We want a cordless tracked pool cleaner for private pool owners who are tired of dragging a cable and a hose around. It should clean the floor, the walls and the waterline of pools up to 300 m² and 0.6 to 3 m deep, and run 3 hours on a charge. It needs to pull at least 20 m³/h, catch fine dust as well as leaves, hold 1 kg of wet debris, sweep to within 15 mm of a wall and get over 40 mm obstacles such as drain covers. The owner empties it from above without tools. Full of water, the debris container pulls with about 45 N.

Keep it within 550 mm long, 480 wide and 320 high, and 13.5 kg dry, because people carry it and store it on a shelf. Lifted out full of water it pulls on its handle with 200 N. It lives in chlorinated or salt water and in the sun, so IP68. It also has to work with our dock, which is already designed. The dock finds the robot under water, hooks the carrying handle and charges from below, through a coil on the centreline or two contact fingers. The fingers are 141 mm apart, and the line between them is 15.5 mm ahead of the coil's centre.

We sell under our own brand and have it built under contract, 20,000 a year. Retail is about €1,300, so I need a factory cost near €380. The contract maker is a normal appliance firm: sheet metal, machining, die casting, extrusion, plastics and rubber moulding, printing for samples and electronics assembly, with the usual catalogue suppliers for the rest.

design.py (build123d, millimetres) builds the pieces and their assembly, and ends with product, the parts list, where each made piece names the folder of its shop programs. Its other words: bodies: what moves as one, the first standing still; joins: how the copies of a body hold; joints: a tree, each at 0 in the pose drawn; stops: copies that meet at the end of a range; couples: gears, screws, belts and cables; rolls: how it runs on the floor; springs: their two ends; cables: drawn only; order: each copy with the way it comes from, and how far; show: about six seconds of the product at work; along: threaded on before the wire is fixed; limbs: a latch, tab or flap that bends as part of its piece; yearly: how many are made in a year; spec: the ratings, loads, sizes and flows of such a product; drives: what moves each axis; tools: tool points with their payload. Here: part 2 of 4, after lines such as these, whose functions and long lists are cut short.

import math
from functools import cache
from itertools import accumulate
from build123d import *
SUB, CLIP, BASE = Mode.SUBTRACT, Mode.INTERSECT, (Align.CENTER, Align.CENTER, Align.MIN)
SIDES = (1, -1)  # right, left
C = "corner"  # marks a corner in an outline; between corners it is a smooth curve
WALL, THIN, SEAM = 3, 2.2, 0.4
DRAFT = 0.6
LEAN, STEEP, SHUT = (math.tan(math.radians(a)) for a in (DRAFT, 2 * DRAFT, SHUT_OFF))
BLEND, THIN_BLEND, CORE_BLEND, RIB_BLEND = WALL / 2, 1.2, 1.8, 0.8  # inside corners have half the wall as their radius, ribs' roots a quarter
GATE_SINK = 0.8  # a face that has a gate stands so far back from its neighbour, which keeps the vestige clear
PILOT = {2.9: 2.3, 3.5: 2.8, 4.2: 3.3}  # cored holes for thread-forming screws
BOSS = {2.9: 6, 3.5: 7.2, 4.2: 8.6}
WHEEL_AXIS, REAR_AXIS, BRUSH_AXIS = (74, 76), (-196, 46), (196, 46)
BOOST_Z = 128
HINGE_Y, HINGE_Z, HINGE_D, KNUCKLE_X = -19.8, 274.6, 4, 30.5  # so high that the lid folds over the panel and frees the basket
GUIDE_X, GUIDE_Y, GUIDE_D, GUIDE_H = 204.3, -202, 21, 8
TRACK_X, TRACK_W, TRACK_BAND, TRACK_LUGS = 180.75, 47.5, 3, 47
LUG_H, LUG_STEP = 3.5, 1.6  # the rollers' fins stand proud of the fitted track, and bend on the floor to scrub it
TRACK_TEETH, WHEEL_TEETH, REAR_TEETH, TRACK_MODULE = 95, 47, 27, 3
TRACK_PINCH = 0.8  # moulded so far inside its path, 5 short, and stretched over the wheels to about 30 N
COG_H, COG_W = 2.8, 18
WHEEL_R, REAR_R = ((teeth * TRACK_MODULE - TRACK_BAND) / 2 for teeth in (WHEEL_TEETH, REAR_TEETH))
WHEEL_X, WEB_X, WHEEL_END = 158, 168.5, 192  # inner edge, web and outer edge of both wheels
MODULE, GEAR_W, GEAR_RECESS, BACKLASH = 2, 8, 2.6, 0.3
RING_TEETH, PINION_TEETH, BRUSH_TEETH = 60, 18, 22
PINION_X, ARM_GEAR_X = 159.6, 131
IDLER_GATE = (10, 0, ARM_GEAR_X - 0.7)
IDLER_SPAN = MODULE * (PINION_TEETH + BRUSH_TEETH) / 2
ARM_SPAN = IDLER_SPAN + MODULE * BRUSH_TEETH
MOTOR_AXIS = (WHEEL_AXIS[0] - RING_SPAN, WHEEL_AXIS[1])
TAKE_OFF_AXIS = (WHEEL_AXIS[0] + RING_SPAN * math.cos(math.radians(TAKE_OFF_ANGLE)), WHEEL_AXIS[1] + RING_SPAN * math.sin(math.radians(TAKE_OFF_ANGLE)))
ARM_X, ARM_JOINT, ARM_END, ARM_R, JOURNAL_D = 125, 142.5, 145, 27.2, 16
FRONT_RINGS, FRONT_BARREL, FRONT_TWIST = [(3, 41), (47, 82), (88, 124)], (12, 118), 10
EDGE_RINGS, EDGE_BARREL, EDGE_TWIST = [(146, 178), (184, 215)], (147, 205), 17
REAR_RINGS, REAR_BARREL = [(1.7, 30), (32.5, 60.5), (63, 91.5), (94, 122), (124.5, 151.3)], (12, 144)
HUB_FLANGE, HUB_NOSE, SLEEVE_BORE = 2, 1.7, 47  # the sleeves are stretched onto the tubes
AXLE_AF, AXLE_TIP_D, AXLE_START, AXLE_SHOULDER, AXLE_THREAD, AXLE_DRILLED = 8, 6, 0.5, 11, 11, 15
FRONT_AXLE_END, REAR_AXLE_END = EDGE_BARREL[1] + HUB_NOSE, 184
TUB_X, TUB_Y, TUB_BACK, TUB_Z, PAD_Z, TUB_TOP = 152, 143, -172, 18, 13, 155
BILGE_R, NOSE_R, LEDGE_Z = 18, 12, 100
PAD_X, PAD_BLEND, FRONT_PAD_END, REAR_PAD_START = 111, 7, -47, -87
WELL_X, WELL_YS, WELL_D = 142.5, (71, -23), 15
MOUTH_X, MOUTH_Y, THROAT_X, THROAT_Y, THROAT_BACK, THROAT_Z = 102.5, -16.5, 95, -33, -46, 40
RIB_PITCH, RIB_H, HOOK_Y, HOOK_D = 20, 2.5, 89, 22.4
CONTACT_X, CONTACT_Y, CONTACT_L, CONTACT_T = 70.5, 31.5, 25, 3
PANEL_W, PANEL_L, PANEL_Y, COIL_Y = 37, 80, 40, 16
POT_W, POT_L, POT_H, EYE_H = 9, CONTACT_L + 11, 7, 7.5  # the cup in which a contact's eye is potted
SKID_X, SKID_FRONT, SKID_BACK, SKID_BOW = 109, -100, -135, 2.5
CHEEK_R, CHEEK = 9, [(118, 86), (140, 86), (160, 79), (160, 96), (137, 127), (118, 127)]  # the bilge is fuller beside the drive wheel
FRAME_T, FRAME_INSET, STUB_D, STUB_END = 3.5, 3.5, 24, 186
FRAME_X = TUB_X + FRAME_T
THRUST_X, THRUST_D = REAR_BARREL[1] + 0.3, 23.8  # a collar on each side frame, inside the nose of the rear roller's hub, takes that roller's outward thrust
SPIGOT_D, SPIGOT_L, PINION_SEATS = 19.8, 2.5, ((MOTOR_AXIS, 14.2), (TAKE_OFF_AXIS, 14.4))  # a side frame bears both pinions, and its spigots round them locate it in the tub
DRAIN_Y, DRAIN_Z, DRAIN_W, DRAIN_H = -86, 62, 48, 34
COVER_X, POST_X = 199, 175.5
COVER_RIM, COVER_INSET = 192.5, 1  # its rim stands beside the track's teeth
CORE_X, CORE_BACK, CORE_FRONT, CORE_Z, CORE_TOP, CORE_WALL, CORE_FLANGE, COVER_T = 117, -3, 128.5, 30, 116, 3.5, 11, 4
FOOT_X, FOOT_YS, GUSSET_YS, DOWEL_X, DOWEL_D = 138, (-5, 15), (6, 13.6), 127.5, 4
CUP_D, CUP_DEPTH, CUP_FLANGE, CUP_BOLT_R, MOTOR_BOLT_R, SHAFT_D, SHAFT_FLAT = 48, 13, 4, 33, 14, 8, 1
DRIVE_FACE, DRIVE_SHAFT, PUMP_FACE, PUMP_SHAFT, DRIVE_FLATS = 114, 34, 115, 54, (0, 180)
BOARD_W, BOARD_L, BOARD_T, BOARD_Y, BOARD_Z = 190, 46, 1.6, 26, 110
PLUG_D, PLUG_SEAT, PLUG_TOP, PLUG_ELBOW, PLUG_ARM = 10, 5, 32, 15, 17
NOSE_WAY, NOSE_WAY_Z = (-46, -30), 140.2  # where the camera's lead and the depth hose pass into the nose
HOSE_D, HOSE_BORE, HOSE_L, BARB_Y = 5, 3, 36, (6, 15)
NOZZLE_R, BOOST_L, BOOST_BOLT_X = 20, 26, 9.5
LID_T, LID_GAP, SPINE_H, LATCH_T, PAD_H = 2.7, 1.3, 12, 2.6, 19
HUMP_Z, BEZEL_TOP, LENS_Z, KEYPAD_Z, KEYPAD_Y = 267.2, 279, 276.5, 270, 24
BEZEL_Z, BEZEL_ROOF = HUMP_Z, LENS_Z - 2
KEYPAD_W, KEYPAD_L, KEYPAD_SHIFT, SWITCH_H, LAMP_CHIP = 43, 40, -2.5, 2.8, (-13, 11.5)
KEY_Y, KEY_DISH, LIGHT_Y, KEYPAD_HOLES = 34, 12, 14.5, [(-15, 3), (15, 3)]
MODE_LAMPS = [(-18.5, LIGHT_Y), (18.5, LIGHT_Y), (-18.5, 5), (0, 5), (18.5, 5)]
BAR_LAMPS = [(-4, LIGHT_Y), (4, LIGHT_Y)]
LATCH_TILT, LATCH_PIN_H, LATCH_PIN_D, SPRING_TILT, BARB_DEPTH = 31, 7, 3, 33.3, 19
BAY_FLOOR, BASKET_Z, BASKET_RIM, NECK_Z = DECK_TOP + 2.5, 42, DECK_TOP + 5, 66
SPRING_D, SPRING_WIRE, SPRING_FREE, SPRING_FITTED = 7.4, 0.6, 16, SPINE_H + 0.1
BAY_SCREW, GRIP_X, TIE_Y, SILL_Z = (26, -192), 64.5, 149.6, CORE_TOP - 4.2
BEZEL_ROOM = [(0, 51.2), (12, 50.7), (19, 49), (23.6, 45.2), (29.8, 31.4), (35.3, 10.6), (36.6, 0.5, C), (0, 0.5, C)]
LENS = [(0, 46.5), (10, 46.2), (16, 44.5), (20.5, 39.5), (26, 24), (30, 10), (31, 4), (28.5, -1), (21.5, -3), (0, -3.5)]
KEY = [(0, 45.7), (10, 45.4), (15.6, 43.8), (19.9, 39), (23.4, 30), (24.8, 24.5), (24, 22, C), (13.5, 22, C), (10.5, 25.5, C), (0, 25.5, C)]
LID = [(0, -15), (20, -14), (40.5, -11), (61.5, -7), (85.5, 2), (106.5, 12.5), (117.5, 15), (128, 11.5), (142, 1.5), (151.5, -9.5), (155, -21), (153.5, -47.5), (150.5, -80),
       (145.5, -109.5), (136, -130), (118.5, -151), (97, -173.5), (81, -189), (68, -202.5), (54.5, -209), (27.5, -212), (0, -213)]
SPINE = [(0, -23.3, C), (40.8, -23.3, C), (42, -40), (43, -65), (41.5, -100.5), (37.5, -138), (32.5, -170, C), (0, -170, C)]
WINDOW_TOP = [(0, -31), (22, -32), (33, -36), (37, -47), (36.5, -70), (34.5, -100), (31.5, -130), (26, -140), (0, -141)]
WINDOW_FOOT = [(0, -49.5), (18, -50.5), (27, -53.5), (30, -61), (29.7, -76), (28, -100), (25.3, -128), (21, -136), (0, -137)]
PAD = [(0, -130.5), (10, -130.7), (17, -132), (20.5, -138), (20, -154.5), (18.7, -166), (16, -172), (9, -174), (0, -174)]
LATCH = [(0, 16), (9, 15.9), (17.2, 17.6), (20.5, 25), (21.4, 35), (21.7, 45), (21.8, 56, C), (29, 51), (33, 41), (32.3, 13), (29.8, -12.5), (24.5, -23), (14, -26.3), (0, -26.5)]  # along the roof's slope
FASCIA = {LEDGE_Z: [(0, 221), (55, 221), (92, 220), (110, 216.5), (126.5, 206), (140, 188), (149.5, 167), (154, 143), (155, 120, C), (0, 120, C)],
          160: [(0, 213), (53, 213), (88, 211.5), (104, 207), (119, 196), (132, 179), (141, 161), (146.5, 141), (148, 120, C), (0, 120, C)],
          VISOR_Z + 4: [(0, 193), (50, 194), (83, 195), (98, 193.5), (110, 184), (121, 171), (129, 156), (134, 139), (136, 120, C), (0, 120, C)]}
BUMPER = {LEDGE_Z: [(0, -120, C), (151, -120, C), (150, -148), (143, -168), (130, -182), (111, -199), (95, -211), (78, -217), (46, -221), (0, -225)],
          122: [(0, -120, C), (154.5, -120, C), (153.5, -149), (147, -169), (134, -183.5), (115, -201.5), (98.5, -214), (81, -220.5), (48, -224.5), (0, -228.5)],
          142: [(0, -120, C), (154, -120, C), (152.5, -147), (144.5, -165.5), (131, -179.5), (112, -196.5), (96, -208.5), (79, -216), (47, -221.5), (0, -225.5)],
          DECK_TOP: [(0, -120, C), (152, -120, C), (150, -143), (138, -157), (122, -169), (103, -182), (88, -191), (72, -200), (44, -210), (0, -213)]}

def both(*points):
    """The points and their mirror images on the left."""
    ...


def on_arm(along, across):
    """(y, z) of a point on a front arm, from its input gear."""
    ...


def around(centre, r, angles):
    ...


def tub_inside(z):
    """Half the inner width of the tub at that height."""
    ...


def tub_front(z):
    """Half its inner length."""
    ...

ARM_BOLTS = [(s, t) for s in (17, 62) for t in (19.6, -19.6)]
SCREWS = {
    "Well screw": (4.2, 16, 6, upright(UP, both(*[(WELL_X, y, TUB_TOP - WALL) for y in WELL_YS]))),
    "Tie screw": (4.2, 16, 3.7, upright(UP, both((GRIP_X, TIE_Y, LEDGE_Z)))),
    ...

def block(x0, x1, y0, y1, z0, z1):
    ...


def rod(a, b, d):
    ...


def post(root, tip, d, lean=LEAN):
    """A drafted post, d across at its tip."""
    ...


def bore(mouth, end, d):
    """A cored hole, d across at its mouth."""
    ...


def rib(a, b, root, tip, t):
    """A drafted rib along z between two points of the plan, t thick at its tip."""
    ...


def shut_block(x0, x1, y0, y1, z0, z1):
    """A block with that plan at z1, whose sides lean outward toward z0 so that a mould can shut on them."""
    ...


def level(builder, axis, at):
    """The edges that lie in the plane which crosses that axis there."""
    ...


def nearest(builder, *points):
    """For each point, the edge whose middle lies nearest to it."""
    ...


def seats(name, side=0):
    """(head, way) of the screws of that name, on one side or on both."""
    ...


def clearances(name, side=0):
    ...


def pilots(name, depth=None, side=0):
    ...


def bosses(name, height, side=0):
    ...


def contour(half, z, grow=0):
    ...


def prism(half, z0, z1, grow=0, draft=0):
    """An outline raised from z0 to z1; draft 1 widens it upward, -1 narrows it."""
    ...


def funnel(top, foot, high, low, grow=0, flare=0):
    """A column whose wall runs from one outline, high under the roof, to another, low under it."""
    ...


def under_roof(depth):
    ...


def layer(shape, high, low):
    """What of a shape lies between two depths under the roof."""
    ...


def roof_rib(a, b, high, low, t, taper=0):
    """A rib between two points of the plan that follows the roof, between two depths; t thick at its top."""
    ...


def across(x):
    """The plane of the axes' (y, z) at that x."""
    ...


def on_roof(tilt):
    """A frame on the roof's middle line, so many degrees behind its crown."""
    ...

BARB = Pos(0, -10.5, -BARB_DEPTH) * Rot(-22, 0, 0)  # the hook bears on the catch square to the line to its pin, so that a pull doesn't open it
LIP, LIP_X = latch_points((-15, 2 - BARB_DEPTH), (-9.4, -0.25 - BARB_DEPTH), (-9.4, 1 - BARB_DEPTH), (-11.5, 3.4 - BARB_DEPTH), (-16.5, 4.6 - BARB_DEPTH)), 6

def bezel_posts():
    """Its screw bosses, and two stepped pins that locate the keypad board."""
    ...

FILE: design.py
def make_keypad_potting():
    """Clear resin, poured into the upturned bezel round the board and its lead; the sealed switch shuts the key's hole against it"""
    with BuildPart() as p:
        add(prism(BEZEL_ROOM, BEZEL_Z - 1, BEZEL_ROOF, 0, -1) & block(-50, 50, -10, 60, BEZEL_Z + 0.6, BEZEL_TOP))  # stops short of the top insert's gate
        add([*bezel_posts(), Pos(0, KEYPAD_Y, KEYPAD_Z) * make_keypad_board(), rod((0, KEYPAD_Y, BEZEL_Z), (0, KEYPAD_Y, KEYPAD_Z), 3.6)], mode=SUB)
        add([block(-3.6, 3.6, KEY_Y - 3.6, KEY_Y + 3.6, KEYPAD_Z + 1, BEZEL_TOP), block(-8.5, 8.5, KEYPAD_Y - 1.3, KEYPAD_Y + 1.3, KEYPAD_Z - 1.2, KEYPAD_Z + BOARD_T + 1)], mode=SUB)
        with BuildSketch(Plane.XY.offset(KEYPAD_Z + BOARD_T)):  # the board's parts, each group as a block
            with Locations([(x, y + 1.4) for x, y in MODE_LAMPS + BAR_LAMPS]):
                Rectangle(3.2, 4.8)
            with Locations((LAMP_CHIP[0], KEYPAD_Y + LAMP_CHIP[1] + 1)):
                Rectangle(7.6, 7.6)
            with Locations((1.8, KEY_Y)):
                Rectangle(13, 5.6)
        extrude(amount=1.4, mode=SUB)
    return p.part


def make_lens():
    """Smoked face of the panel, bonded into the bezel; it looks black until a mode's lamp shines through it."""
    with BuildPart() as p:
        add(prism(LENS, LENS_Z, BEZEL_TOP - 0.5, -0.2))
        add(prism([(0, 50, C), (34, 50, C), (34, 21.6, C), (13.3, 21.6, C), (10.3, 25.1, C), (0, 25.1, C)], LENS_Z - 1, BEZEL_TOP), mode=SUB)  # for the key
        with BuildSketch(Plane.XY.offset(LENS_Z)):
            with Locations((0, LIGHT_Y)):
                SlotOverall(22.2, 5.2)
        extrude(amount=3, mode=SUB)
    return p.part


def make_light_bar():
    with BuildPart() as p:
        with BuildSketch():
            SlotOverall(22, 5)
        extrude(amount=2.6)
        fillet(p.edges().group_by(Axis.Z)[-1], 1)
    return p.part


def make_key():
    """Soft power key, bonded round its rim; its stem presses the switch."""
    with BuildPart() as p:
        add(Solid.make_loft([contour(KEY, LENS_Z), contour(KEY, BEZEL_TOP), contour(KEY, BEZEL_TOP + 0.7, -0.7)], True))
        add(rod((0, KEY_Y, LENS_Z - 1), (0, KEY_Y, LENS_Z + 1.4), KEY_DISH), mode=SUB)
        add(rod((0, KEY_Y, KEYPAD_Z + BOARD_T + SWITCH_H + 0.2), (0, KEY_Y, LENS_Z + 2), 3))
        with BuildSketch(Plane.XY.offset(BEZEL_TOP + 0.3)):  # finger grooves
            with Locations((0, KEY_Y)):
                Circle(5.6)
                Circle(4.8, mode=SUB)
            with Locations((0, KEY_Y - 2.5)):
                Rectangle(0.8, 5)
            with Locations(both((10.5, KEY_Y))):
                Rectangle(0.8, 10)
            with Locations(both((15.5, KEY_Y))):
                Rectangle(0.8, 6)
        extrude(amount=1, mode=SUB)
    return p.part


def make_keypad_board():
    with BuildPart() as p:
        with BuildSketch():
            with Locations((0, KEYPAD_SHIFT)):
                RectangleRounded(KEYPAD_W, KEYPAD_L, 2)
            with Locations(KEYPAD_HOLES):
                Circle(1.2, mode=SUB)
        extrude(amount=BOARD_T)
    return p.part


# ================================================================ Lid
LATCH_PIN = tuple((on_roof(LATCH_TILT) * Pos(0, 0, LATCH_PIN_H)).position)[1:]
LUG_X = (22.5, 26)


def make_lid():
    """Tinted lid, ribbed underneath, with the lugs for the latch."""
    with BuildPart() as p:
        add(layer(prism(LID, 150, 270), 0, LID_T))
        for x0, x1 in (LUG_X, (-LUG_X[1], -LUG_X[0])):
            with BuildSketch(across(x0)):
                with Locations(LATCH_PIN):
                    Circle(3.8)
                    with Locations((0, -10)):
                        Trapezoid(8.3, 20, 89)
            add(extrude(amount=x1 - x0, mode=Mode.PRIVATE) - under_roof(1))
        add(rod((-30, *LATCH_PIN), (30, *LATCH_PIN), LATCH_PIN_D + 0.3), mode=SUB)
        add(on_roof(SPRING_TILT) * Solid.make_cone(3, 1.2, 1.8, Plane.XY.offset(-0.3)))  # centres the spring
        add(block(-11, 11, -194, -182, 170, 210), mode=SUB)  # for the hook
        for name in ("Spine screw", "Pad screw"):
            grip = SCREWS[name][2]
            add([rod(at, at + way * grip, 6.4) for at, way in seats(name)])
            add([rod(at + way * grip, at + way * 15, 6.6) for at, way in seats(name)] + clearances(name), mode=SUB)
        ribs = [((x, -42), (x, -142)) for x in (-16, 0, 16)] + [((-33, y), (33, y)) for y in (-67, -97)] + [((x, -196), (x, -204.5)) for x, in both(*[(x,) for x in range(34, 50, 5)])]
        ribs += [((s * (x - 8), y + 2.7), (s * (x + 8), y - 2.7)) for s in SIDES for x, y in ((139, -13), (137, -36), (135, -58), (132, -80), (128, -102), (121, -123), (106, -143))]
        add([roof_rib(a, b, 1.5 - 0.2 * (a[1] == b[1]), LID_T + 2.2 - 0.3 * (a[1] == b[1]), 1.2) for a, b in ribs])
        add([roof_rib((x - 4, -208.8), (x + 4, -208.8), 1, 3.96, 3) for x in (20, -20)])  # feet on the bay's wall
    return p.part


def make_spine():
    """Grey backbone of the lid, with a window; its ears take the hinge pin."""
    with BuildPart() as p:
        add(layer(funnel(SPINE, SPINE, -SPINE_H - 2, 2, -0.8, 0.9), -SPINE_H, -0.15))
        add(funnel(WINDOW_TOP, WINDOW_FOOT, -SPINE_H - 0.5, -0.8), mode=SUB)
        add((funnel(SPINE, SPINE, -SPINE_H - 2, 2, -2.8, 0.9) & under_roof(THIN - SPINE_H)) - funnel(WINDOW_TOP, WINDOW_FOOT, 1.5 - SPINE_H, 1.2, 1.2), mode=SUB)
        for s in SIDES:
            with BuildSketch(across(s * 35.5)):
                with Locations((HINGE_Y, HINGE_Z)):
                    Circle(4.1)
                Polygon((HINGE_Y - 4.7, 248), (HINGE_Y + 4.5, 248), (HINGE_Y + 4.1, HINGE_Z), (HINGE_Y - 4.1, HINGE_Z), align=None)
            ear = (extrude(amount=5, both=True, mode=Mode.PRIVATE) & rib((s * 35.5, -26), (s * 35.5, -13), 245, HINGE_Z + 5, 8.8)) - under_roof(-0.15)
            add(ear - rib((s * 35.5, HINGE_Y - 2.2), (s * 35.5, HINGE_Y + 2.2), 245, HINGE_Z + 1, 4.4))
        add(rod((-45, HINGE_Y, HINGE_Z), (45, HINGE_Y, HINGE_Z), HINGE_D - 0.05), mode=SUB)
        add([boss & under_roof(1 - SPINE_H) for boss in bosses("Spine screw", 16)])
        add(pilots("Spine screw") + [rod(at, at + way * 30, 7) for at, way in seats("Pad screw")], mode=SUB)
    return p.part


def make_pad():
    """Grey cap on the spine's tail."""
    with BuildPart() as p:
        add(layer(funnel(PAD, PAD, -PAD_H - 2, -SPINE_H + 2, -0.6, 0.6), -PAD_H, -SPINE_H - 0.15))
        add(funnel(PAD, PAD, -PAD_H - 2, -SPINE_H + 2, -2.6, 0.6) & under_roof(THIN - PAD_H), mode=SUB)
        add([boss & under_roof(1 - PAD_H) for boss in bosses("Pad screw", 28)])
        add([hole & under_roof(THIN - PAD_H - 0.3) for hole in pilots("Pad screw", 28)], mode=SUB)
    return p.part


def make_latch_spring():
    return ring(SPRING_D, SPRING_D - 2 * SPRING_WIRE, SPRING_FITTED)


def hook_eye():
    return block(-LIP_X - 0.6, LIP_X + 0.6, -12.5, 90, -BARB_DEPTH - 2, 6 - BARB_DEPTH) - BARB * block(-10, 10, -10, 10, -10, 0)


def latch_mouth():
    """Where the latch has no skirt, ahead of its pin."""
    return shut_block(-40, 40, 7.6, 70, 0, 20)


def make_latch():
    """Yellow rocker, in the frame of the roof under its pin. Pressing its tail draws the hook out of the catch."""
    here, under = on_roof(LATCH_TILT).inverse(), SPINE_H + 0.1
    with BuildPart() as p:
        add((prism(LATCH, 4, 20, 0, -1) & here * under_roof(-under - LATCH_T)))
        add(prism(LATCH, 3, 20, -THIN, -1) & here * under_roof(-under), mode=SUB)
        add(latch_mouth() & here * under_roof(-under), mode=SUB)
        with BuildSketch(Plane.XY.offset(12)):  # thumb dish
            with Locations((0, -15.5)):
                RectangleRounded(36, 13, 4)
        add(extrude(amount=6, mode=Mode.PRIVATE) - here * under_roof(0.6 - under - LATCH_T), mode=SUB)
        with BuildSketch(Plane.YZ):  # hook
            Polygon((-11.9, 13), (-11.5, -BARB_DEPTH - 1.5), (-9.6, -BARB_DEPTH - 4.5), (-8.8, -BARB_DEPTH - 4.5), (-8.4, 13), align=None)
        add(extrude(amount=LIP_X + 5, both=True, mode=Mode.PRIVATE) & rib((0, -14), (0, -7), 14, -BARB_DEPTH - 5, 2 * LIP_X + 7.4))
        add(hook_eye(), mode=SUB)
        add(here * on_roof(SPRING_TILT) * Solid.make_cone(1.9, 2.2, 4, Plane.XY.offset(under - 3.5)))  # holds the spring
        add([rod((s * (LUG_X[1] + 0.3), 0, LATCH_PIN_H), (s * 30, 0, LATCH_PIN_H), 6) + block(s * (LUG_X[1] + 0.3), s * 30, -3, 3, LATCH_PIN_H, 13) for s in SIDES])
        add(rod((-40, 0, LATCH_PIN_H), (40, 0, LATCH_PIN_H), LATCH_PIN_D - 0.05), mode=SUB)
    return p.part


# ================================================================ Chassis
@cache
def tub_body(inset):
    """The tub from outside (inset 0), or the room in it. The room narrows downward for draft; slides form the outside."""
    top = TUB_TOP + inset
    x0, x1 = (tub_inside(TUB_Z), tub_inside(top)) if inset else (TUB_X, TUB_X)
    y0, y1, knee = map(tub_front, (PAD_Z + inset, top, 73)) if inset else [TUB_Y] * 3
    back0, back1 = (TUB_BACK + 2.9, TUB_BACK + 2.3) if inset else (TUB_BACK, TUB_BACK)
    slope = 72 + inset * 0.4, LEDGE_Z + 1 + inset * 0.4  # the rear wall leans out over the roller
    with BuildPart() as p:
        with BuildSketch(Plane.YZ) as side:
            Polygon((y0, PAD_Z + inset), (y1, top), (back1, top), (back0, slope[1]), (-knee, slope[0]), (-y0, PAD_Z + inset), align=None)
            fillet(side.vertices().group_by(Axis.Y)[0].sort_by(Axis.X)[-1], NOSE_R + 5 - inset)
            fillet(side.vertices().group_by(Axis.Y)[0].sort_by(Axis.X)[0], 8 - inset)
            fillet(side.vertices().sort_by_distance((-knee, slope[0], 0))[0], 5 + inset)
        extrude(amount=160, both=True)
        with BuildSketch(Plane.XZ) as front:
            Polygon((-x0, TUB_Z + inset), (x0, TUB_Z + inset), (x1, top), (-x1, top), align=None)
            fillet(front.vertices().group_by(Axis.Y)[0], BILGE_R - inset)
        hull = extrude(amount=200, both=True, mode=Mode.PRIVATE)
        pads = []
        for start, end in ((FRONT_PAD_END, 200), (REAR_PAD_START, -200)):
            for z, grow in ((PAD_Z + inset, -inset / 3), (TUB_Z + inset + 0.5, PAD_BLEND * 1.1 - inset / 3)):
                with BuildSketch(Plane.XY.offset(z)), Locations((0, (start + end) / 2)):
                    RectangleRounded(2 * (PAD_X + grow), abs(end - start) + 2 * grow, 13 + grow)
            pads.append(loft(ruled=True, mode=Mode.PRIVATE))
        with BuildSketch(Plane.XZ) as full:
            Polygon((0.2 - x0, TUB_Z + inset + 0.2), (x0 - 0.2, TUB_Z + inset + 0.2), (x0 - 0.05, TUB_Z + BILGE_R + 4), (0.05 - x0, TUB_Z + BILGE_R + 4), align=None)
            fillet(full.vertices().group_by(Axis.Y)[0], CHEEK_R - inset)
        full = extrude(amount=200, both=True, mode=Mode.PRIVATE)
        cheek = full & prism([(x, y, C) for x, y in CHEEK[::-1]], TUB_Z - 1, 50, -inset * 0.8 - 3, 15)
        add(hull + pads + [cheek, cheek.mirror(Plane.YZ)], mode=CLIP)
        for s in SIDES:  # the rear corners are cut off above the roller
            lean = 0.5 * bool(inset)
            add(Solid.make_loft([Wire.make_polygon([(s * 160, -137.2 + g, z), (s * 104, -175.8 + g, z), (s * 160, -190, z)]) for z, g in ((60, inset * 1.15 + lean), (170, inset * 1.15 - lean * 1.6))], True), mode=SUB)
    return p.part


def intake(grow, top=THROAT_Z):
    """The funnel from the mouth to the throat."""
    with BuildPart() as p:
        for z, x, y in ((PAD_Z - 3, MOUTH_X + 1, MOUTH_Y + 2), (THROAT_Z - 6, THROAT_X + 0.2, THROAT_Y + 0.2), (top, THROAT_X, THROAT_Y)):
            back = THROAT_BACK - (THROAT_Z - z) * 0.02
            with BuildSketch(Plane.XY.offset(z)), Locations((0, (y + back) / 2)):
                RectangleRounded(2 * (x + grow), y - back + 2 * grow, 3 + grow)
        loft(ruled=True)
    return p.part


def arm_outline(grow=0):
    with BuildSketch() as s:
        SlotCenterPoint(on_arm(ARM_SPAN / 2, 0), TAKE_OFF_AXIS, 2 * (ARM_R + grow))
    return s.sketch


def arm_window(s):
    """Where an arm comes through the front wall."""
    top, corners = on_arm(20, ARM_R + 0.3)[1], [on_arm(a, -ARM_R - 0.3) for a in (10, 50)]
    corners += [(TUB_Y + 12, top), (TUB_Y - 12, top)]
    return Solid.make_loft([Wire.make_polygon([(s * x(z), y, z) for y, z in corners]) for x in (lambda z: ARM_X - 0.3, lambda z: tub_inside(z) + 0.03)], True)


def side_holes(s):
    """For the side frame's two spigots and for the drain."""
    x0, x1 = s * (TUB_X - 5), s * (FRAME_X + 5)
    return [rod((x0, *axis), (x1, *axis), SPIGOT_D + play) for axis, play in ((MOTOR_AXIS, 0.2), (TAKE_OFF_AXIS, 0.5))] + [block(x0, x1, DRAIN_Y + k * 2, DRAIN_Y + k * DRAIN_W / 2, DRAIN_Z - DRAIN_H / 2, DRAIN_Z + DRAIN_H / 2) for k in SIDES]


def ledge(half, root):
    """The shelf over a roller, thinner toward its edge. Its root is blended into the tub, short of the wall that stands on it."""
    tip = math.copysign(240, root)
    with BuildPart() as p:
        with BuildSketch(Plane.YZ):
            Polygon((root, LEDGE_Z), (tip, LEDGE_Z + 0.9), (tip, LEDGE_Z + 2.9), (root, LEDGE_Z + 3.7), align=None)
        shelf = extrude(amount=TUB_X, both=True)
        add(tub_body(0))
        fillet(p.edges().filter_by_position(Axis.Z, LEDGE_Z - 0.1, LEDGE_Z + 4).filter_by(lambda e: e.length > 20 and 0 < (e @ 0.5).Y / tip < 0.8 and abs((e @ 0.5).X) < TUB_X - 1), BLEND)
        add(prism(half, LEDGE_Z - 3, LEDGE_Z + 7, -WALL - 2), mode=CLIP)
        add(shelf & prism(half, LEDGE_Z - 1, LEDGE_Z + 5, -0.4))
    return p.part

def skid_outline(grow):
    x, front, back = SKID_X + grow, SKID_FRONT + grow, SKID_BACK - grow
    with BuildSketch() as s:
        with BuildLine():
            ThreePointArc((-x, front - SKID_BOW), (0, front), (x, front - SKID_BOW))
            Polyline((x, front - SKID_BOW), (x, back), (-x, back), (-x, front - SKID_BOW))
        make_face()
        fillet(s.vertices().group_by(Axis.Y)[-1], 8 + grow)
    return s.sketch


def make_chassis():
    """The tub: intake, ribbed floor, four screw wells and a ledge over each roller. Its height is"""
    floor = PAD_Z + WALL
    with BuildPart() as p:
        add([tub_body(0), ledge(FASCIA[LEDGE_Z], TUB_Y - 1), ledge(BUMPER[LEDGE_Z], 1 - TUB_Y)])
        add(tub_body(WALL), mode=SUB)
        corners = tub_body(WALL).edges().filter_by(lambda e: e.length > 30 and abs((e @ 0.5).Y) > TUB_Y - 5 and 50 < (e @ 0.5).Z < TUB_TOP and ((e @ 0.5).Z > LEDGE_Z or abs((e @ 0.5).X) > 1))
        fillet(nearest(p, *[e @ 0.5 for e in corners]), BLEND)
        add(block(-84, 84, TUB_Y - 5, TUB_Y + 0.01, SILL_Z, TUB_TOP + 1), mode=SUB)  # lets the core's tabs in; the deck's bulkhead closes it
        add(rib((NOSE_WAY[0], TUB_Y - 1.35), (NOSE_WAY[1], TUB_Y - 1.35), SILL_Z - 1, NOSE_WAY_Z - HOSE_D / 2 - 0.2, 1.9))  # lead and hose lie on it

        # Inside: wells, funnel, the back of the hook pocket, bosses, and a seat for the charging coil
        with BuildSketch(Plane.XY.offset(TUB_Z)), Locations(both(*[(WELL_X + 10, y) for y in WELL_YS])):
            SlotCenterToCenter(20, WELL_D + 4.6)
        inner = list(extrude(amount=TUB_TOP - TUB_Z, taper=DRAFT, mode=Mode.PRIVATE).solids())
        add(intake(2.6) & tub_body(0))
        fillet(nearest(p, (0, MOUTH_Y, floor)), BLEND)
        inner += [block(-121, 121, -57, -40, TUB_Z - 1, TUB_Z + WALL + 0.3), rod((-31.6, HOOK_Y, PAD_Z - 2), (31.6, HOOK_Y, PAD_Z - 2), HOOK_D + 5.2)]
        inner += [post((at.X, at.Y, TUB_Z), (at.X, at.Y, TUB_Z + 10.4), BOSS[2.9]) for at, _ in seats("Strip screw")]
        inner += [post((at.X, at.Y, TUB_Z), (at.X, at.Y, TUB_Z + 6), 13) for at, _ in seats("Rest screw")]
        inner += [post((at.X, at.Y, floor - 1), (at.X, at.Y, at.Z - 2.5), BOSS[3.5]) for at, _ in seats("Skid screw")]
        inner += [post((x, 0, TUB_Z), (x, 0, CORE_Z), d) for x, d in both((FOOT_X, BOSS[3.5]), (DOWEL_X, DOWEL_D + 0.8))]
        inner += [post((s * DOWEL_X, 0, CORE_Z - 1), (s * DOWEL_X, 0, CORE_Z + 4), DOWEL_D - 0.2) for s in SIDES]  # dowels for the core's feet
        inner += [rib((x, 90), (x, 122), floor - 1, CORE_Z, 1.8) for x in (-98, 98)]
        inner += [post((0, COIL_Y, floor - 1), (0, COIL_Y, floor + 5), 60) - post((0, COIL_Y, floor + 6), (0, COIL_Y, floor), 56.2)]
        add([part & tub_body(0) for part in inner])
        roots = [(tub_inside(95), y + k * WELL_D / 2, 95) for y in WELL_YS for k in SIDES] + [(0, THROAT_BACK - WALL, TUB_Z + WALL)] + [(0, HOOK_Y + k * HOOK_D / 2, floor) for k in SIDES]
        fillet(nearest(p, *both(*roots)), BLEND)
        add([post((s * 20, 151, LEDGE_Z + 2), (s * 20, 151, CORE_TOP - 4), BOSS[3.5]) for s in SIDES])
        add([post(at + way, at + way * SCREWS[name][2], 9.4) for name in ("Fascia screw", "Bumper screw") for at, way in seats(name)])  # stand-offs

        # Underside
        runs = [(x, 82, 150) for x in (50.2, CONTACT_X, 90.8)] + [(30.5, 38, 150), (10, 101, 150), (10, 38, 77)] + [(x, -15, -5.5) for x in range(10, 100, RIB_PITCH)]
        with BuildSketch(Plane.YZ) as keel:
            Polygon((-20, PAD_Z - RIB_H), (TUB_Y + 1, PAD_Z - RIB_H), (TUB_Y + 1, 60), (-20, 60), align=None)
            fillet(keel.vertices().group_by(Axis.Y)[0].sort_by(Axis.X)[-1], NOSE_R + 7)
        keel = extrude(amount=100, both=True, mode=Mode.PRIVATE) - tub_body(WALL)
        add([block(x - 1.1, x + 1.1, a, b, 0, PAD_Z + (NOSE_R + 6 if b > 100 else 1)) & keel for x, a, b in both(*runs)])
        with BuildSketch(Plane.XY.offset(PAD_Z + 1)), Locations(both((CONTACT_X, PANEL_Y))):  # a low frame round each contact panel
            Rectangle(PANEL_W + 5, PANEL_L + 5)
        extrude(amount=-2.5, taper=5)
        add([intake(0, THROAT_Z + 1), prism(STRIP, 0, TUB_Z, 0.2), rod((-29, HOOK_Y, PAD_Z - 2), (29, HOOK_Y, PAD_Z - 2), HOOK_D)], mode=SUB)
        fillet(nearest(p, (0, STRIP[0][1], TUB_Z)), THIN_BLEND)
        add(wells(), mode=SUB)
        add([post((at.X, at.Y, TUB_Z - 1), at, 9) for at, _ in seats("Rest screw")], mode=SUB)
        with BuildSketch(Plane.XY.offset(PAD_Z - 2)):
            with Locations(both((CONTACT_X, PANEL_Y))):
                Rectangle(PANEL_W + SEAM, PANEL_L + SEAM)
            add(skid_outline(SEAM))
        extrude(amount=WALL + 4, mode=SUB)
        with BuildSketch(Plane.XY.offset(PAD_Z - 1)), Locations((0, COIL_Y)):  # field under the coil
            RectangleRounded(62, 43, 3)
        extrude(amount=1.4, mode=SUB)

        # Holes
        holes = [hole for name in ("Well screw", "Tie screw", "Rest screw", "Support screw", "Fascia screw", "Bumper screw", "Frame screw") for hole in clearances(name)]
        holes += arm_holes(1) + arm_holes(-1) + boost_holes()
        holes += pilots("Strip screw", 8.7) + pilots("Skid screw", 7.5) + pilots("Core screw", 9.8)
        add(holes + [part for s in SIDES for part in (*side_holes(s), arm_window(s))], mode=SUB)
    return p.part


def wells():
    return [post((x, y, TUB_Z - 1), (x, y, TUB_TOP - WALL), WELL_D - 2.7) for x, y in both(*[(WELL_X, y) for y in WELL_YS])]


def arm_holes(s):
    return [rod(at - way, at + way * 4, 4) for at, way in seats("Arm screw", s)]


def boost_holes():
    return [rod((x, TUB_BACK - 1, BOOST_Z), (x, TUB_BACK + 4, BOOST_Z), d) for x, d in ((0, PLUG_D + 0.5), (-BOOST_BOLT_X, 3.4), (BOOST_BOLT_X, 3.4))]


STRIP = [(0, -48.5, C), (99, -48.5, C), (105, -47), (108.5, -44, C), (118.5, -49.5, C), (112, -57.5), (102, -61.5, C), (0, -61.5, C)]


def make_intake_strip():
    """Ribbed bar behind the mouth; it clamps the rubber lip."""
    with BuildPart() as p:
        add(Solid.make_loft([contour(STRIP, z, grow) for z, grow in ((TUB_Z - 1.5, 0), (TUB_Z - 4, -0.05), (TUB_Z - 5.5, -1.8))], True))
        add([block(x - 0.8, x + 0.8, -60.5, -49.5, TUB_Z - 7.5, TUB_Z - 3) for x, in both(*[(x,) for x in range(10, 100, RIB_PITCH)])])
        add([block(x - 0.8, x + 0.8, -55.5, -48, TUB_Z - 7, TUB_Z - 3) for x in (110, -110)])
        add([rod(at, at - way * 3, 6.4) for at, way in seats("Strip screw")] + clearances("Strip screw"), mode=SUB)
    return p.part


def make_intake_lip():
    """Notched rubber skirt on top of the strip."""
    with BuildPart() as p:
        with BuildSketch():
            with Locations((0, -57)):
                RectangleRounded(208, 14, 3)
            with Locations([(at.X, at.Y) for at, _ in seats("Strip screw")]):
                Circle(1.7, mode=SUB)
            with Locations([(k * 21, -64) for k in (-3, -2, -1, 1, 2, 3)]):
                Circle(1.5, mode=SUB)
        extrude(amount=1.5)
    return p.part


def make_skid_panel():
    """Ribbed wear panel in the rear floor, put in from inside."""
    with BuildPart() as p:
        extrude(Pos(0, 0, PAD_Z) * skid_outline(0), 11 + 2.5, taper=-DRAFT)
        extrude(Pos(0, 0, PAD_Z + 2.7) * skid_outline(-2), 12, taper=-DRAFT, mode=SUB)
        fillet(level(p, Axis.Z, PAD_Z + 2.7), THIN_BLEND)
        add([block(x - 1.5, x + 1.5, SKID_BACK + 1, SKID_FRONT - 6, PAD_Z - RIB_H, PAD_Z + 1) for x in range(-80, 81, RIB_PITCH)])
        add([block(at.X - 5, at.X + 5, SKID_FRONT - 1 - SKID_BOW * (at.X / SKID_X) ** 2, at.Y + 5, at.Z - 2.5, at.Z) for at, _ in seats("Skid screw") if at.Y > SKID_FRONT])
        add([block(math.copysign(SKID_X - 1.8, at.X), at.X + math.copysign(5, at.X), at.Y - 5, at.Y + 5, at.Z - 2.5, at.Z) for at, _ in seats("Skid screw") if at.Y < SKID_FRONT])
        add(clearances("Skid screw"), mode=SUB)
    return p.part


def pot(wall, z):
    """The cup on a contact panel, or with no wall the room in it."""
    with BuildPart() as p:
        with BuildSketch(Plane.XY.offset(z)), Locations((0, CONTACT_Y - PANEL_Y)):
            RectangleRounded(POT_W + 2 * wall, POT_L + 2 * wall, 1 + wall)
        extrude(amount=POT_H + 4 - z, taper=1 if wall else -1)
    return p.part


def make_contact_panel():
    """Sunk panel round a contact, welded into the floor by its flange."""
    with BuildPart() as p:
        Box(PANEL_W, PANEL_L, 2, align=BASE)
        with Locations((0, 0, 2)):
            Box(PANEL_W + 6, PANEL_L + 6, 2, align=BASE)
        with BuildSketch(Plane.YZ):  # ramp for the dock's finger
            Polygon((-39, -1), (-25, -1), (-25, 0), (-28, 1.3), (-39, 1.3), align=None)
        extrude(amount=PANEL_W / 2 - 1, both=True, mode=SUB)
        add(block(-0.3, 0.3, CONTACT_Y + CONTACT_L / 2 - PANEL_Y, PANEL_L / 2, 0, 0.3), mode=SUB)  # centre line
        add(pot(1.5, 3) - [pot(0, 4), block(-POT_W, POT_W, CONTACT_Y - PANEL_Y - 1.2, CONTACT_Y - PANEL_Y + 1.2, EYE_H - 1.1, 20)])
        with Locations((0, CONTACT_Y - PANEL_Y)):
            Box(CONTACT_T - 0.06, CONTACT_L, 10, mode=SUB)
    return p.part


def make_contact_potting():
    """Resin over the eye and the bared end of its lead"""
    y = CONTACT_Y - PANEL_Y
    with BuildPart() as p:
        add(pot(0, 4))
        add([block(-CONTACT_T / 2, CONTACT_T / 2, y - CONTACT_L / 2 - 4, y + CONTACT_L / 2 + 4, 0, 20), rod((0, y, EYE_H), (-POT_W, y, EYE_H), 2)], mode=SUB)
    return p.part


def make_contact():
    """Stainless blade, pressed through its panel and backed by the core's floor; the lead is welded into its eye."""
    top = CORE_Z - PAD_Z - 1.2
    with BuildPart() as p:
        with BuildSketch() as s:
            Polygon((-CONTACT_L / 2, -3), (CONTACT_L / 2, -3), (CONTACT_L / 2, 4), (CONTACT_L / 2 + 4, 4), (CONTACT_L / 2 + 4, top), (-CONTACT_L / 2 - 4, top), (-CONTACT_L / 2 - 4, 4), (-CONTACT_L / 2, 4), align=None)
            fillet(s.vertices().group_by(Axis.Y)[0] + s.vertices().group_by(Axis.Y)[-1], 2)
            with Locations((0, EYE_H)):
                Circle(2, mode=SUB)
        extrude(amount=CONTACT_T)
    return p.part


def make_basket_rest():
    """Bridge behind the throat that the basket stands on"""
    with BuildPart() as p:
        with BuildSketch(Plane.XY.offset(BASKET_Z - 2.5)), Locations((0, -73)):
            SlotOverall(124, 14)
        extrude(amount=2.5)
        add(bosses("Rest screw", BASKET_Z - TUB_Z - 7) + [rib((-50, -73), (50, -73), BASKET_Z - 1, BASKET_Z - 11, 1.4)])
        add(pilots("Rest screw", BASKET_Z - TUB_Z - 8), mode=SUB)
    return p.part


def side_outline(inset):
    """Round both wheels, so far inside the track."""
    lean = math.degrees(math.atan2(WHEEL_AXIS[1] - REAR_AXIS[1], WHEEL_AXIS[0] - REAR_AXIS[0]))
    front, rear = (around(axis, r - inset, (-90, 0, 90 + 2 * lean, 180)) for axis, r in ((WHEEL_AXIS, WHEEL_R), (REAR_AXIS, REAR_R)))
    with BuildSketch() as s:
        with BuildLine():
            ThreePointArc(*front[:3])
            Line(front[2], rear[2])
            ThreePointArc(rear[2], rear[3], rear[0])
            Line(rear[0], front[0])
        make_face()
    return s.sketch


FLAP_STUDS = [(DRAIN_Y + k * 16, DRAIN_Z + DRAIN_H / 2 + 7) for k in (-1, 0, 1)]


def make_side_frame():
    """Right plate between tub and track, with the stub axle and the bearing seats. Only its edge shows."""
    with BuildPart() as p:
        extrude(across(TUB_X) * side_outline(FRAME_INSET), FRAME_T)
        add([post((FRAME_X, *WHEEL_AXIS), (STUB_END, *WHEEL_AXIS), STUB_D), post((FRAME_X, *REAR_AXIS), (WEB_X - 2.2, *REAR_AXIS), 26),
             post((TUB_X, *REAR_AXIS), (REAR_BARREL[1] + HUB_NOSE + 0.3, *REAR_AXIS), 36)])
        add([post((TUB_X + 1, *axis), (x, *axis), SPIGOT_D - 0.05) for axis, _ in PINION_SEATS for x in (PINION_X - 0.3, TUB_X - SPIGOT_L)])
        add([post((FRAME_X, at.Y, at.Z), (WEB_X - 0.8, at.Y, at.Z), BOSS[4.2]) for at, _ in seats("Frame screw", 1)] + bosses("Side screw", POST_X - FRAME_X, 1))
        fillet(level(p, Axis.X, FRAME_X).filter_by(lambda e: e.is_closed), BLEND)
        add([rod((FRAME_X, *stud), (FRAME_X + 3, *stud), 4) for stud in FLAP_STUDS] + [block(STUB_END, STUB_END + 2, WHEEL_AXIS[0] + 7, WHEEL_AXIS[0] + 11, WHEEL_AXIS[1] - 2, WHEEL_AXIS[1] + 2)])
        add(post((TUB_X - 1, *WHEEL_AXIS), (STUB_END - WALL, *WHEEL_AXIS), STUB_D - 2 * WALL) - post((STUB_END, *WHEEL_AXIS), (STUB_END - 15.5, *WHEEL_AXIS), BOSS[4.2]), mode=SUB)
        add(post((140, *REAR_AXIS), (TUB_X, *REAR_AXIS), 31.4), mode=SUB)
        add(post((TUB_X, *REAR_AXIS), (THRUST_X, *REAR_AXIS), THRUST_D))
        fillet(level(p, Axis.X, TUB_X).filter_by(lambda e: e.is_closed and math.dist(tuple(e.arc_center)[1:], REAR_AXIS) < 1) + level(p, Axis.X, STUB_END - WALL), THIN_BLEND)
        add([post((x, *REAR_AXIS), (TUB_X - 1, *REAR_AXIS), JOURNAL_D + 3.9) for x in (WEB_X, THRUST_X)] + [rod((TUB_X - SPIGOT_L, *axis), (PINION_X, *axis), d) for axis, d in PINION_SEATS], mode=SUB)
        add(side_holes(1)[2:] + [rod(at + way, at - way * 5, 7.6) for at, way in seats("Arm screw", 1)], mode=SUB)
        add(pilots("Frame screw", 14, 1) + pilots("Disc screw", 13.7, 1) + pilots("Side screw", POST_X - FRAME_X, 1), mode=SUB)
    return p.part


def make_drain_flap():
    """Hangs over the drain: suction holds it shut, and it lets the water out when the robot is lifted"""
    with BuildPart() as p:
        with BuildSketch():
            with Locations((0, 5)):
                RectangleRounded(DRAIN_W + 8, DRAIN_H + 16, 4)
            with Locations([(y - DRAIN_Y, z - DRAIN_Z) for y, z in FLAP_STUDS]):
                Circle(1.6, mode=SUB)
        extrude(amount=1.5)
    return p.part


def make_side_cover():
    """Right cover inside the track: it keeps the track on and fingers out of the gears, and has the fork for the guide roller. Its face is"""
    z = REAR_AXIS[1]
    with BuildPart() as p:
        extrude(across(COVER_RIM) * side_outline(COVER_INSET), 1.3)
        extrude(across(COVER_RIM + 1.3) * side_outline(COVER_INSET), COVER_X + 1.2 - COVER_RIM, taper=8)
        extrude(across(COVER_RIM) * side_outline(COVER_INSET + 2.5), COVER_X - COVER_RIM, taper=8, mode=SUB)
        fillet(level(p, Axis.X, COVER_X), THIN_BLEND)
        with BuildSketch(across(COVER_RIM)), Locations((0, z - REAR_R + COVER_INSET)):  # the lower edge, which has the gate, stands back from the track
            Rectangle(500, 2 * GATE_SINK)
        extrude(amount=COVER_X + 2.5 - COVER_RIM, taper=-DRAFT, mode=SUB)
        add(across(0) * rib(*[(y + 3 * s, at) for s, (y, at) in zip((-1, 1), FLAP_STUDS[::2])], COVER_X + 1, FRAME_X + 3.2, 1.5))  # keeps the drain flap on its studs
        fillet(p.edges(Select.NEW), RIB_BLEND)
        add([post((COVER_X + 1, at.Y, at.Z), (POST_X, at.Y, at.Z), 13.2) for at, _ in seats("Side screw", 1)])
        fillet(p.edges(Select.NEW), THIN_BLEND)
        add([post((COVER_X + 4, at.Y, at.Z), at, 8.8) for at, _ in seats("Side screw", 1)] + clearances("Side screw", 1), mode=SUB)
        with BuildSketch(across(COVER_X + 2)), Locations(WHEEL_AXIS):  # ring round the wheel's grille
            Circle(54)
        extrude(amount=2, taper=35)
        with BuildSketch(across(COVER_X - 1)):
            with Locations([(DRAIN_Y + 6 + k * 13, DRAIN_Z - 4 + k * 1.4) for k in range(-2, 3)]):
                SlotOverall(46, 5, rotation=70)
            with Locations((GUIDE_Y, z)):
                Rectangle(GUIDE_D + 2, GUIDE_H + 0.6)
            with Locations(WHEEL_AXIS), PolarLocations(34, 18):
                SlotOverall(22, 5)
        extrude(amount=6, mode=SUB)
        add(post((COVER_X + 5, *WHEEL_AXIS), (COVER_X + 2.5, *WHEEL_AXIS), 98), mode=SUB)
        for s in SIDES:
            with BuildSketch(across(GUIDE_X - 4)), Locations((GUIDE_Y, z + s * (GUIDE_H / 2 + 1.85))):
                Rectangle(16, 3.2)
            ear = extrude(amount=9, taper=1, mode=Mode.PRIVATE)
            with BuildSketch(Plane.XY.offset(z)), Locations((GUIDE_X, GUIDE_Y)):
                Circle(4.2)
                Polygon((-4, -7), (0, -4.2), (0, 4.2), (-4, 7), align=None)
            add(ear & extrude(amount=s * 10, mode=Mode.PRIVATE))
        add(rod((GUIDE_X, GUIDE_Y, z - 12), (GUIDE_X, GUIDE_Y, z + 12), 3.95), mode=SUB)
    return p.part


def make_guide_roller():
    with BuildPart() as p:
        with BuildSketch(Plane.XZ) as s:
            Polygon((2.15, 0), (4.2, 0), (4.3, 2.8), (8, 2.8), (8.1, 0), (9.3, 0), (GUIDE_D / 2, GUIDE_H / 2), (2.15, GUIDE_H / 2), align=None)
            mirror(about=Plane.XZ.offset(-GUIDE_H / 2))
        revolve(axis=Axis.Z)
    return p.part


# ================================================================ Tracks, wheels and gears
def gear_outline(teeth, addendum=1, dedendum=1.25, backlash=BACKLASH):
    """Involute teeth of 20 degrees, the first on +x."""
    pitch = MODULE * teeth / 2
    base, tip, root = pitch * math.cos(math.radians(20)), pitch + addendum * MODULE, pitch - dedendum * MODULE
    involute = lambda r: math.tan(a := math.acos(min(base / r, 1))) - a
    half = lambda r: (math.pi * MODULE - backlash) / (4 * pitch) + involute(pitch) - involute(r)
    radii = [root] + [max(base, root + 0.5) + (tip - max(base, root + 0.5)) * k / 3 for k in range(4)]
    at = lambda r, k, s: Vector(r * math.cos(a := 2 * math.pi * k / teeth + s * half(r)), r * math.sin(a))
    edges = []
    for k in range(teeth):
        edges += [Edge.make_spline([at(r, k, -1) for r in radii]), Edge.make_line(at(tip, k, -1), at(tip, k, 1)),
                  Edge.make_spline([at(r, k, 1) for r in radii[::-1]]), Edge.make_line(at(root, k, 1), at(root, k + 1, -1))]
    return Face(Wire(edges))


def tube(z0, z1, outer, inner):
    """A drafted tube about z, with its root at z0 and those diameters at its tip."""
    return post((0, 0, z0), (0, 0, z1), outer) - post((0, 0, z1), (0, 0, z0), inner - 2 * abs(z1 - z0) * LEAN)


def hexagon(flats, z0, z1, draft=False):
    """Drafted, it has those flats at z0 and narrows toward z1."""
    sizes = ((z0, flats), (z1, flats - 2 * abs(z1 - z0) * LEAN * draft))
    return Solid.make_loft([Wire.make_polygon([(*q, z) for q in around((0, 0), size / math.sqrt(3), range(0, 360, 60))]) for z, size in sizes], True)


def flatted(d, flat, z0, z1, turns=(0,)):
    """The seat for a shaft with a flat at each of those turns from +x; it widens toward z0."""
    return post((0, 0, z0), (0, 0, z1), d) - [Rot(0, 0, turn) * Pos(d / 2 - flat, 0, z1) * Rot(0, -DRAFT, 0) * block(0, d, -d, d, z0 - z1 - 1, 1) for turn in turns]


def hexagon_seat(flats, z0, z1):
    """A short hexagon that grips the axle, with a cored relief from each end."""
    return [hexagon(flats + 0.15, z0 - 1, z1 + 1, True), post((0, 0, z0 - 30), (0, 0, z0), 9.8), post((0, 0, z1 + 30), (0, 0, z1), 9.8)]


def track_path(s):
    """Point and outward normal of the track's inside as moulded, s along its pitch line from its foremost point, upward."""
    run = WHEEL_AXIS[0] - REAR_AXIS[0]
    top = math.pi / 2 + 2 * math.atan2(WHEEL_AXIS[1] - REAR_AXIS[1], run)
    for axis, r, start, turn in ((WHEEL_AXIS, WHEEL_R, 0, top), (REAR_AXIS, REAR_R, top, 1.5 * math.pi - top), (WHEEL_AXIS, WHEEL_R, 1.5 * math.pi, 9)):
        pitch_r = r + TRACK_BAND / 2
        a = start + min(s / pitch_r, turn)
        normal = Vector(math.cos(a), math.sin(a))
        if s <= pitch_r * turn + run:
            return Vector(axis) + normal * (r - TRACK_PINCH) + Vector(-normal.Y, normal.X) * max(s - pitch_r * turn, 0), math.degrees(a)
        s -= pitch_r * turn + run


COG_PITCH = math.pi * TRACK_MODULE
REAR_PHASE = track_path(48 * COG_PITCH)[1]  # a tooth of the track that lies on the rear wheel


def make_track():
    """Endless rubber belt with cross lugs outside and a row of teeth inside; drawn as moulded, a little into its wheels."""
    places = lambda count: [Location(*track_path(k * COG_PITCH * TRACK_TEETH / count)) for k in range(count)]
    with BuildPart() as p:
        with BuildSketch(across(-TRACK_W / 2)):
            add(side_outline(TRACK_PINCH - TRACK_BAND))
            with Locations(places(TRACK_LUGS)):
                Polygon((1, -3.4), (TRACK_BAND, -3.4), (TRACK_BAND + LUG_STEP, -3), (TRACK_BAND + LUG_STEP + 0.4, -1.7), (TRACK_BAND + LUG_H, -1.1), (TRACK_BAND + LUG_H, 1.1),
                        (TRACK_BAND + LUG_STEP + 0.4, 1.7), (TRACK_BAND + LUG_STEP, 3), (TRACK_BAND, 3.4), (1, 3.4), align=None)
            add(side_outline(TRACK_PINCH), mode=SUB)
        extrude(amount=TRACK_W)
        with BuildSketch(across(-COG_W / 2)), Locations(places(TRACK_TEETH)):
            Polygon((1, -2.3), (1, 2.3), (-COG_H, 1.2), (-COG_H, -1.2), align=None)
        extrude(amount=COG_W)
    return p.part


def wheel_rim(r, geared=False):
    """Rim and web of a track wheel; z is the robot's x. A geared one has the blank of the ring gear inside its rim."""
    face, inside, outside, flange = PINION_X + 0.5, (r - 6.2, WEB_X), (r - 5.9, WEB_X + WALL), (r - 3, WEB_X)
    lip = [(r - 15, WEB_X), (r - 15, face), (r - 5, face), (r - 4.95, WHEEL_X)] if geared else [inside, (r - 6, WHEEL_X)]
    with BuildPart() as p:
        with BuildSketch(Plane.XZ) as s:
            Polygon((0, WEB_X), *lip, (r - 3.2, WHEEL_X), flange, (r - 0.6, WEB_X), (r - 0.6, WEB_X + WALL), (r - 3, WEB_X + WALL), (r - 3.3, WHEEL_END),
                    (r - 5.6, WHEEL_END), outside, (0, WEB_X + WALL), align=None)
            fillet([s.vertices().sort_by_distance((*corner, 0))[0] for corner in (lip[-2], flange, outside)], BLEND)
        revolve(axis=Axis.Z)
    return p.part


def cogs(r, teeth):
    """The bars on a wheel's rim, between which the track's teeth lie."""
    cog = Solid.make_loft([Wire.make_polygon([(r - 4, -2.7 + g, z), (r - g, -1.7 + g, z), (r - g, 1.7 - g, z), (r - 4, 2.7 - g, z)]) for z, g in ((WEB_X, 0.03), (WHEEL_END - 1, 0.25))], True)
    return [cog.rotate(Axis.Z, 360 * (k + 0.5) / teeth) for k in range(teeth)]


def make_drive_wheel():
    """Spoked front wheel with the ring gear inside its rim"""
    with BuildPart() as p:
        add(wheel_rim(WHEEL_R, geared=True))
        add([post((0, 0, WEB_X + 1), (0, 0, z), 35.6) for z in (WHEEL_X, STUB_END - 0.3)])
        fillet([level(p, Axis.Z, z).sort_by(SortBy.LENGTH)[0] for z in (WEB_X, WEB_X + WALL)], BLEND)
        with BuildSketch(Plane.XY.offset(WEB_X)):
            add(gear_outline(RING_TEETH, 1.2, 0.8, -BACKLASH))
            Circle(30, mode=SUB)
        extrude(amount=WHEEL_X - WEB_X, mode=SUB)
        add([rib(*around((0, 0), 17, [a]), *around((0, 0), WHEEL_R - 5, [a]), WEB_X + 1, STUB_END - 2, 2) for a in range(0, 360, 60)])
        fillet(p.edges(Select.NEW).filter_by_position(Axis.Z, WEB_X, STUB_END - WALL), RIB_BLEND)
        with BuildSketch(Plane.XY.offset(WEB_X - 1)), PolarLocations(39, 6, 30):
            Circle(12)
        extrude(amount=WALL + 2, mode=SUB)
        add(post((0, 0, WHEEL_X - 1), (0, 0, STUB_END), STUB_D + 5.9), mode=SUB)
        add(cogs(WHEEL_R, WHEEL_TEETH))
    return p.part


def make_wheel_bush():
    with BuildPart() as p:
        add([post((0, 0, WHEEL_X - 1), (0, 0, STUB_END - 0.3), STUB_D + 5.96), rod((0, 0, FRAME_X + 0.3), (0, 0, WHEEL_X), 38)])
        add(post((0, 0, FRAME_X), (0, 0, STUB_END), STUB_D + 0.4), mode=SUB)
        chamfer(level(p, Axis.Z, FRAME_X + 0.3).sort_by(SortBy.LENGTH)[0], 1)  # clears the root of the stub axle
    return p.part


def make_retaining_disc():
    """Keeps the wheel on its stub; a lug of the stub keeps it from turning."""
    with BuildPart() as p:
        with BuildSketch():
            Circle(21)
            Circle(2.35, mode=SUB)
            with Locations((9, 0)):
                Rectangle(4.4, 4.4, mode=SUB)
        extrude(amount=WALL)
        chamfer(p.edges().filter_by(GeomType.CIRCLE).group_by(Axis.Z)[-1].sort_by(SortBy.RADIUS)[-1], 1.2)
    return p.part


def make_rear_wheel():
    """Its hub runs in the side frame and turns the rear roller by the hexagon"""
    with BuildPart() as p:
        add(wheel_rim(REAR_R))
        add([post((0, 0, WEB_X + 1), (0, 0, z), JOURNAL_D - 0.5) for z in (REAR_BARREL[1] + HUB_NOSE, REAR_AXLE_END)])
        fillet(level(p, Axis.Z, WEB_X + WALL).sort_by(SortBy.LENGTH)[0], BLEND)
        fillet(level(p, Axis.Z, WEB_X).sort_by(SortBy.LENGTH)[0], RIB_BLEND)
        add([rib(*around((0, 0), 7, [a]), *around((0, 0), REAR_R - 5, [a]), WEB_X + 1, REAR_AXLE_END - 4, 2) for a in range(0, 360, 60)])
        fillet(p.edges(Select.NEW).filter_by_position(Axis.Z, WEB_X, REAR_AXLE_END - 5), RIB_BLEND)
        add(hexagon_seat(AXLE_AF + 0.15, WEB_X - 2.5, WEB_X + 5.5), mode=SUB)
        add(cogs(REAR_R, REAR_TEETH))
    return p.part


def make_rear_bush():
    with BuildPart() as p:
        add([post((0, 0, WEB_X - 1), (0, 0, TUB_X), JOURNAL_D + 3.98), rod((0, 0, WEB_X - 2.2), (0, 0, WEB_X - 0.3), 26)])
        add(post((0, 0, WEB_X), (0, 0, TUB_X - 1), JOURNAL_D + 0.05), mode=SUB)
        chamfer(level(p, Axis.Z, WEB_X - 0.3).sort_by(SortBy.LENGTH)[0], 0.5)  # clears the root of the wheel's hub
    return p.part


def gear_blank(teeth, z, hub):
    """Teeth on a thin rim, with a web in the middle."""
    with BuildPart() as p:
        extrude(Pos(0, 0, z) * gear_outline(teeth), GEAR_W)
        for face in (z, z + GEAR_W - GEAR_RECESS):
            with BuildSketch(Plane.XY.offset(face)):
                Circle(MODULE * (teeth / 2 - 1.25) - 2.6)
                Circle(hub / 2, mode=SUB)
            extrude(amount=GEAR_RECESS, mode=SUB)
    return p.part


def make_drive_pinion():
    """Its long hub runs in the side frame, which takes the tooth force, and reaches onto the two flats of the motor's shaft"""
    end = DRIVE_FACE + DRIVE_SHAFT
    with BuildPart() as p:
        add([gear_blank(PINION_TEETH, PINION_X, 14), post((0, 0, PINION_X + 1), (0, 0, end - 12), 13.5)])
        add([flatted(SHAFT_D + 0.1, SHAFT_FLAT, end - 13, end, DRIVE_FLATS), rod((0, 0, end - 1), (0, 0, end + 4), 4.4), post((0, 0, WEB_X), (0, 0, end + WALL), 8.6)], mode=SUB)
    return p.part


def make_take_off_pinion():
    """Runs in the side frame and carries the drive from the ring gear into the arm; it seats on the input gear with its shoulder"""
    tip = ARM_X + 9 + GATE_SINK
    with BuildPart() as p:
        add([gear_blank(PINION_TEETH, PINION_X, 14), post((0, 0, PINION_X + 1), (0, 0, ARM_END), 13.7), hexagon(9, ARM_END + 1, tip, True)])
        add([bore((0, 0, tip), (0, 0, ARM_END + 1), PILOT[3.5]), post((0, 0, WEB_X), (0, 0, ARM_END + 2.5), 7.6)], mode=SUB)
    return p.part


def journalled_gear(teeth, start, end):
    """A gear of the arm, with a shouldered journal on each side."""
    mid = ARM_GEAR_X + GEAR_W / 2
    with BuildPart() as p:
        add(gear_blank(teeth, ARM_GEAR_X, JOURNAL_D))
        add([post((0, 0, mid), (0, 0, z), JOURNAL_D - 0.3) for z in (start, end)] + [post((0, 0, mid), (0, 0, z), JOURNAL_D + 1.6) for z in (ARM_X + 2.8, ARM_JOINT - 0.3)])
        fillet([level(p, Axis.Z, z).sort_by(SortBy.LENGTH)[0] for z in (ARM_GEAR_X + GEAR_RECESS, ARM_GEAR_X + GEAR_W - GEAR_RECESS)], THIN_BLEND)
    return p.part


def make_input_gear():
    with BuildPart() as p:
        add(journalled_gear(PINION_TEETH, ARM_X, ARM_END))
        add([hexagon(9.15, ARM_END + 1, ARM_X + 9, True), rod((0, 0, ARM_X), (0, 0, ARM_END), 4), post((0, 0, ARM_X - 1), (0, 0, ARM_GEAR_X), 10)], mode=SUB)
    return p.part


def make_idler_gear():
    with BuildPart() as p:
        add([gear_blank(BRUSH_TEETH, ARM_GEAR_X, 11.5), rod((0, 0, ARM_GEAR_X - 0.7), (0, 0, ARM_GEAR_X + GEAR_W + 0.7), 11.5)])
        add(post((IDLER_GATE[0], 0, ARM_GEAR_X + GEAR_W / 2), IDLER_GATE, 2.6))  # stud for the gate, clear of the arm's boss
        add(post((0, 0, ARM_GEAR_X - 1), (0, 0, ARM_GEAR_X + GEAR_W + 1), 6.2), mode=SUB)
    return p.part


def make_brush_gear():
    with BuildPart() as p:
        add(journalled_gear(BRUSH_TEETH, FRONT_BARREL[1] + HUB_NOSE, EDGE_BARREL[0] - HUB_NOSE))
        add(hexagon_seat(AXLE_AF + 0.15, ARM_GEAR_X, ARM_GEAR_X + GEAR_W), mode=SUB)
    return p.part


IDLER_AXIS = on_arm(IDLER_SPAN, 0)

def make_arm():
    """Right front arm: a gear case that carries the roller and the edge brush. Its inside is"""
    with BuildPart() as p:
        extrude(across(ARM_JOINT) * arm_outline(), ARM_X - ARM_JOINT, taper=DRAFT)
        extrude(across(ARM_JOINT) * arm_outline(-2.3), ARM_X + 2.5 - ARM_JOINT, taper=DRAFT, mode=SUB)
        fillet(level(p, Axis.X, ARM_X + 2.5), THIN_BLEND)
        for (along, t), top, d in zip(ARM_BOLTS, (ARM_JOINT, ARM_JOINT, ARM_END - 5.2, ARM_END - 5.2), (BOSS[3.5], BOSS[3.5], BOSS[2.9], BOSS[2.9])):
            add([post((ARM_X + 1, *on_arm(along, t)), (top, *on_arm(along, t)), d), post((ARM_X + 1, *on_arm(along, t * 1.22)), (top, *on_arm(along, t * 1.22)), 4)])
        add([post((ARM_X + 1, *IDLER_AXIS), (ARM_GEAR_X - 1, *IDLER_AXIS), 11), post((ARM_X + 1, *BRUSH_AXIS), (FRONT_BARREL[1] + HUB_NOSE + 0.3, *BRUSH_AXIS), 29)])
        add(post((110, *BRUSH_AXIS), (ARM_X, *BRUSH_AXIS), 24.4), mode=SUB)
        add([rod((110, *axis), (150, *axis), JOURNAL_D + 0.3) for axis in (TAKE_OFF_AXIS, BRUSH_AXIS)] + [rod((ARM_X + 1.5, *IDLER_AXIS), (150, *IDLER_AXIS), 5.95)], mode=SUB)
        add(pilots("Arm screw", 15, 1) + pilots("Arm cover screw", 12.3, 1), mode=SUB)
    return p.part
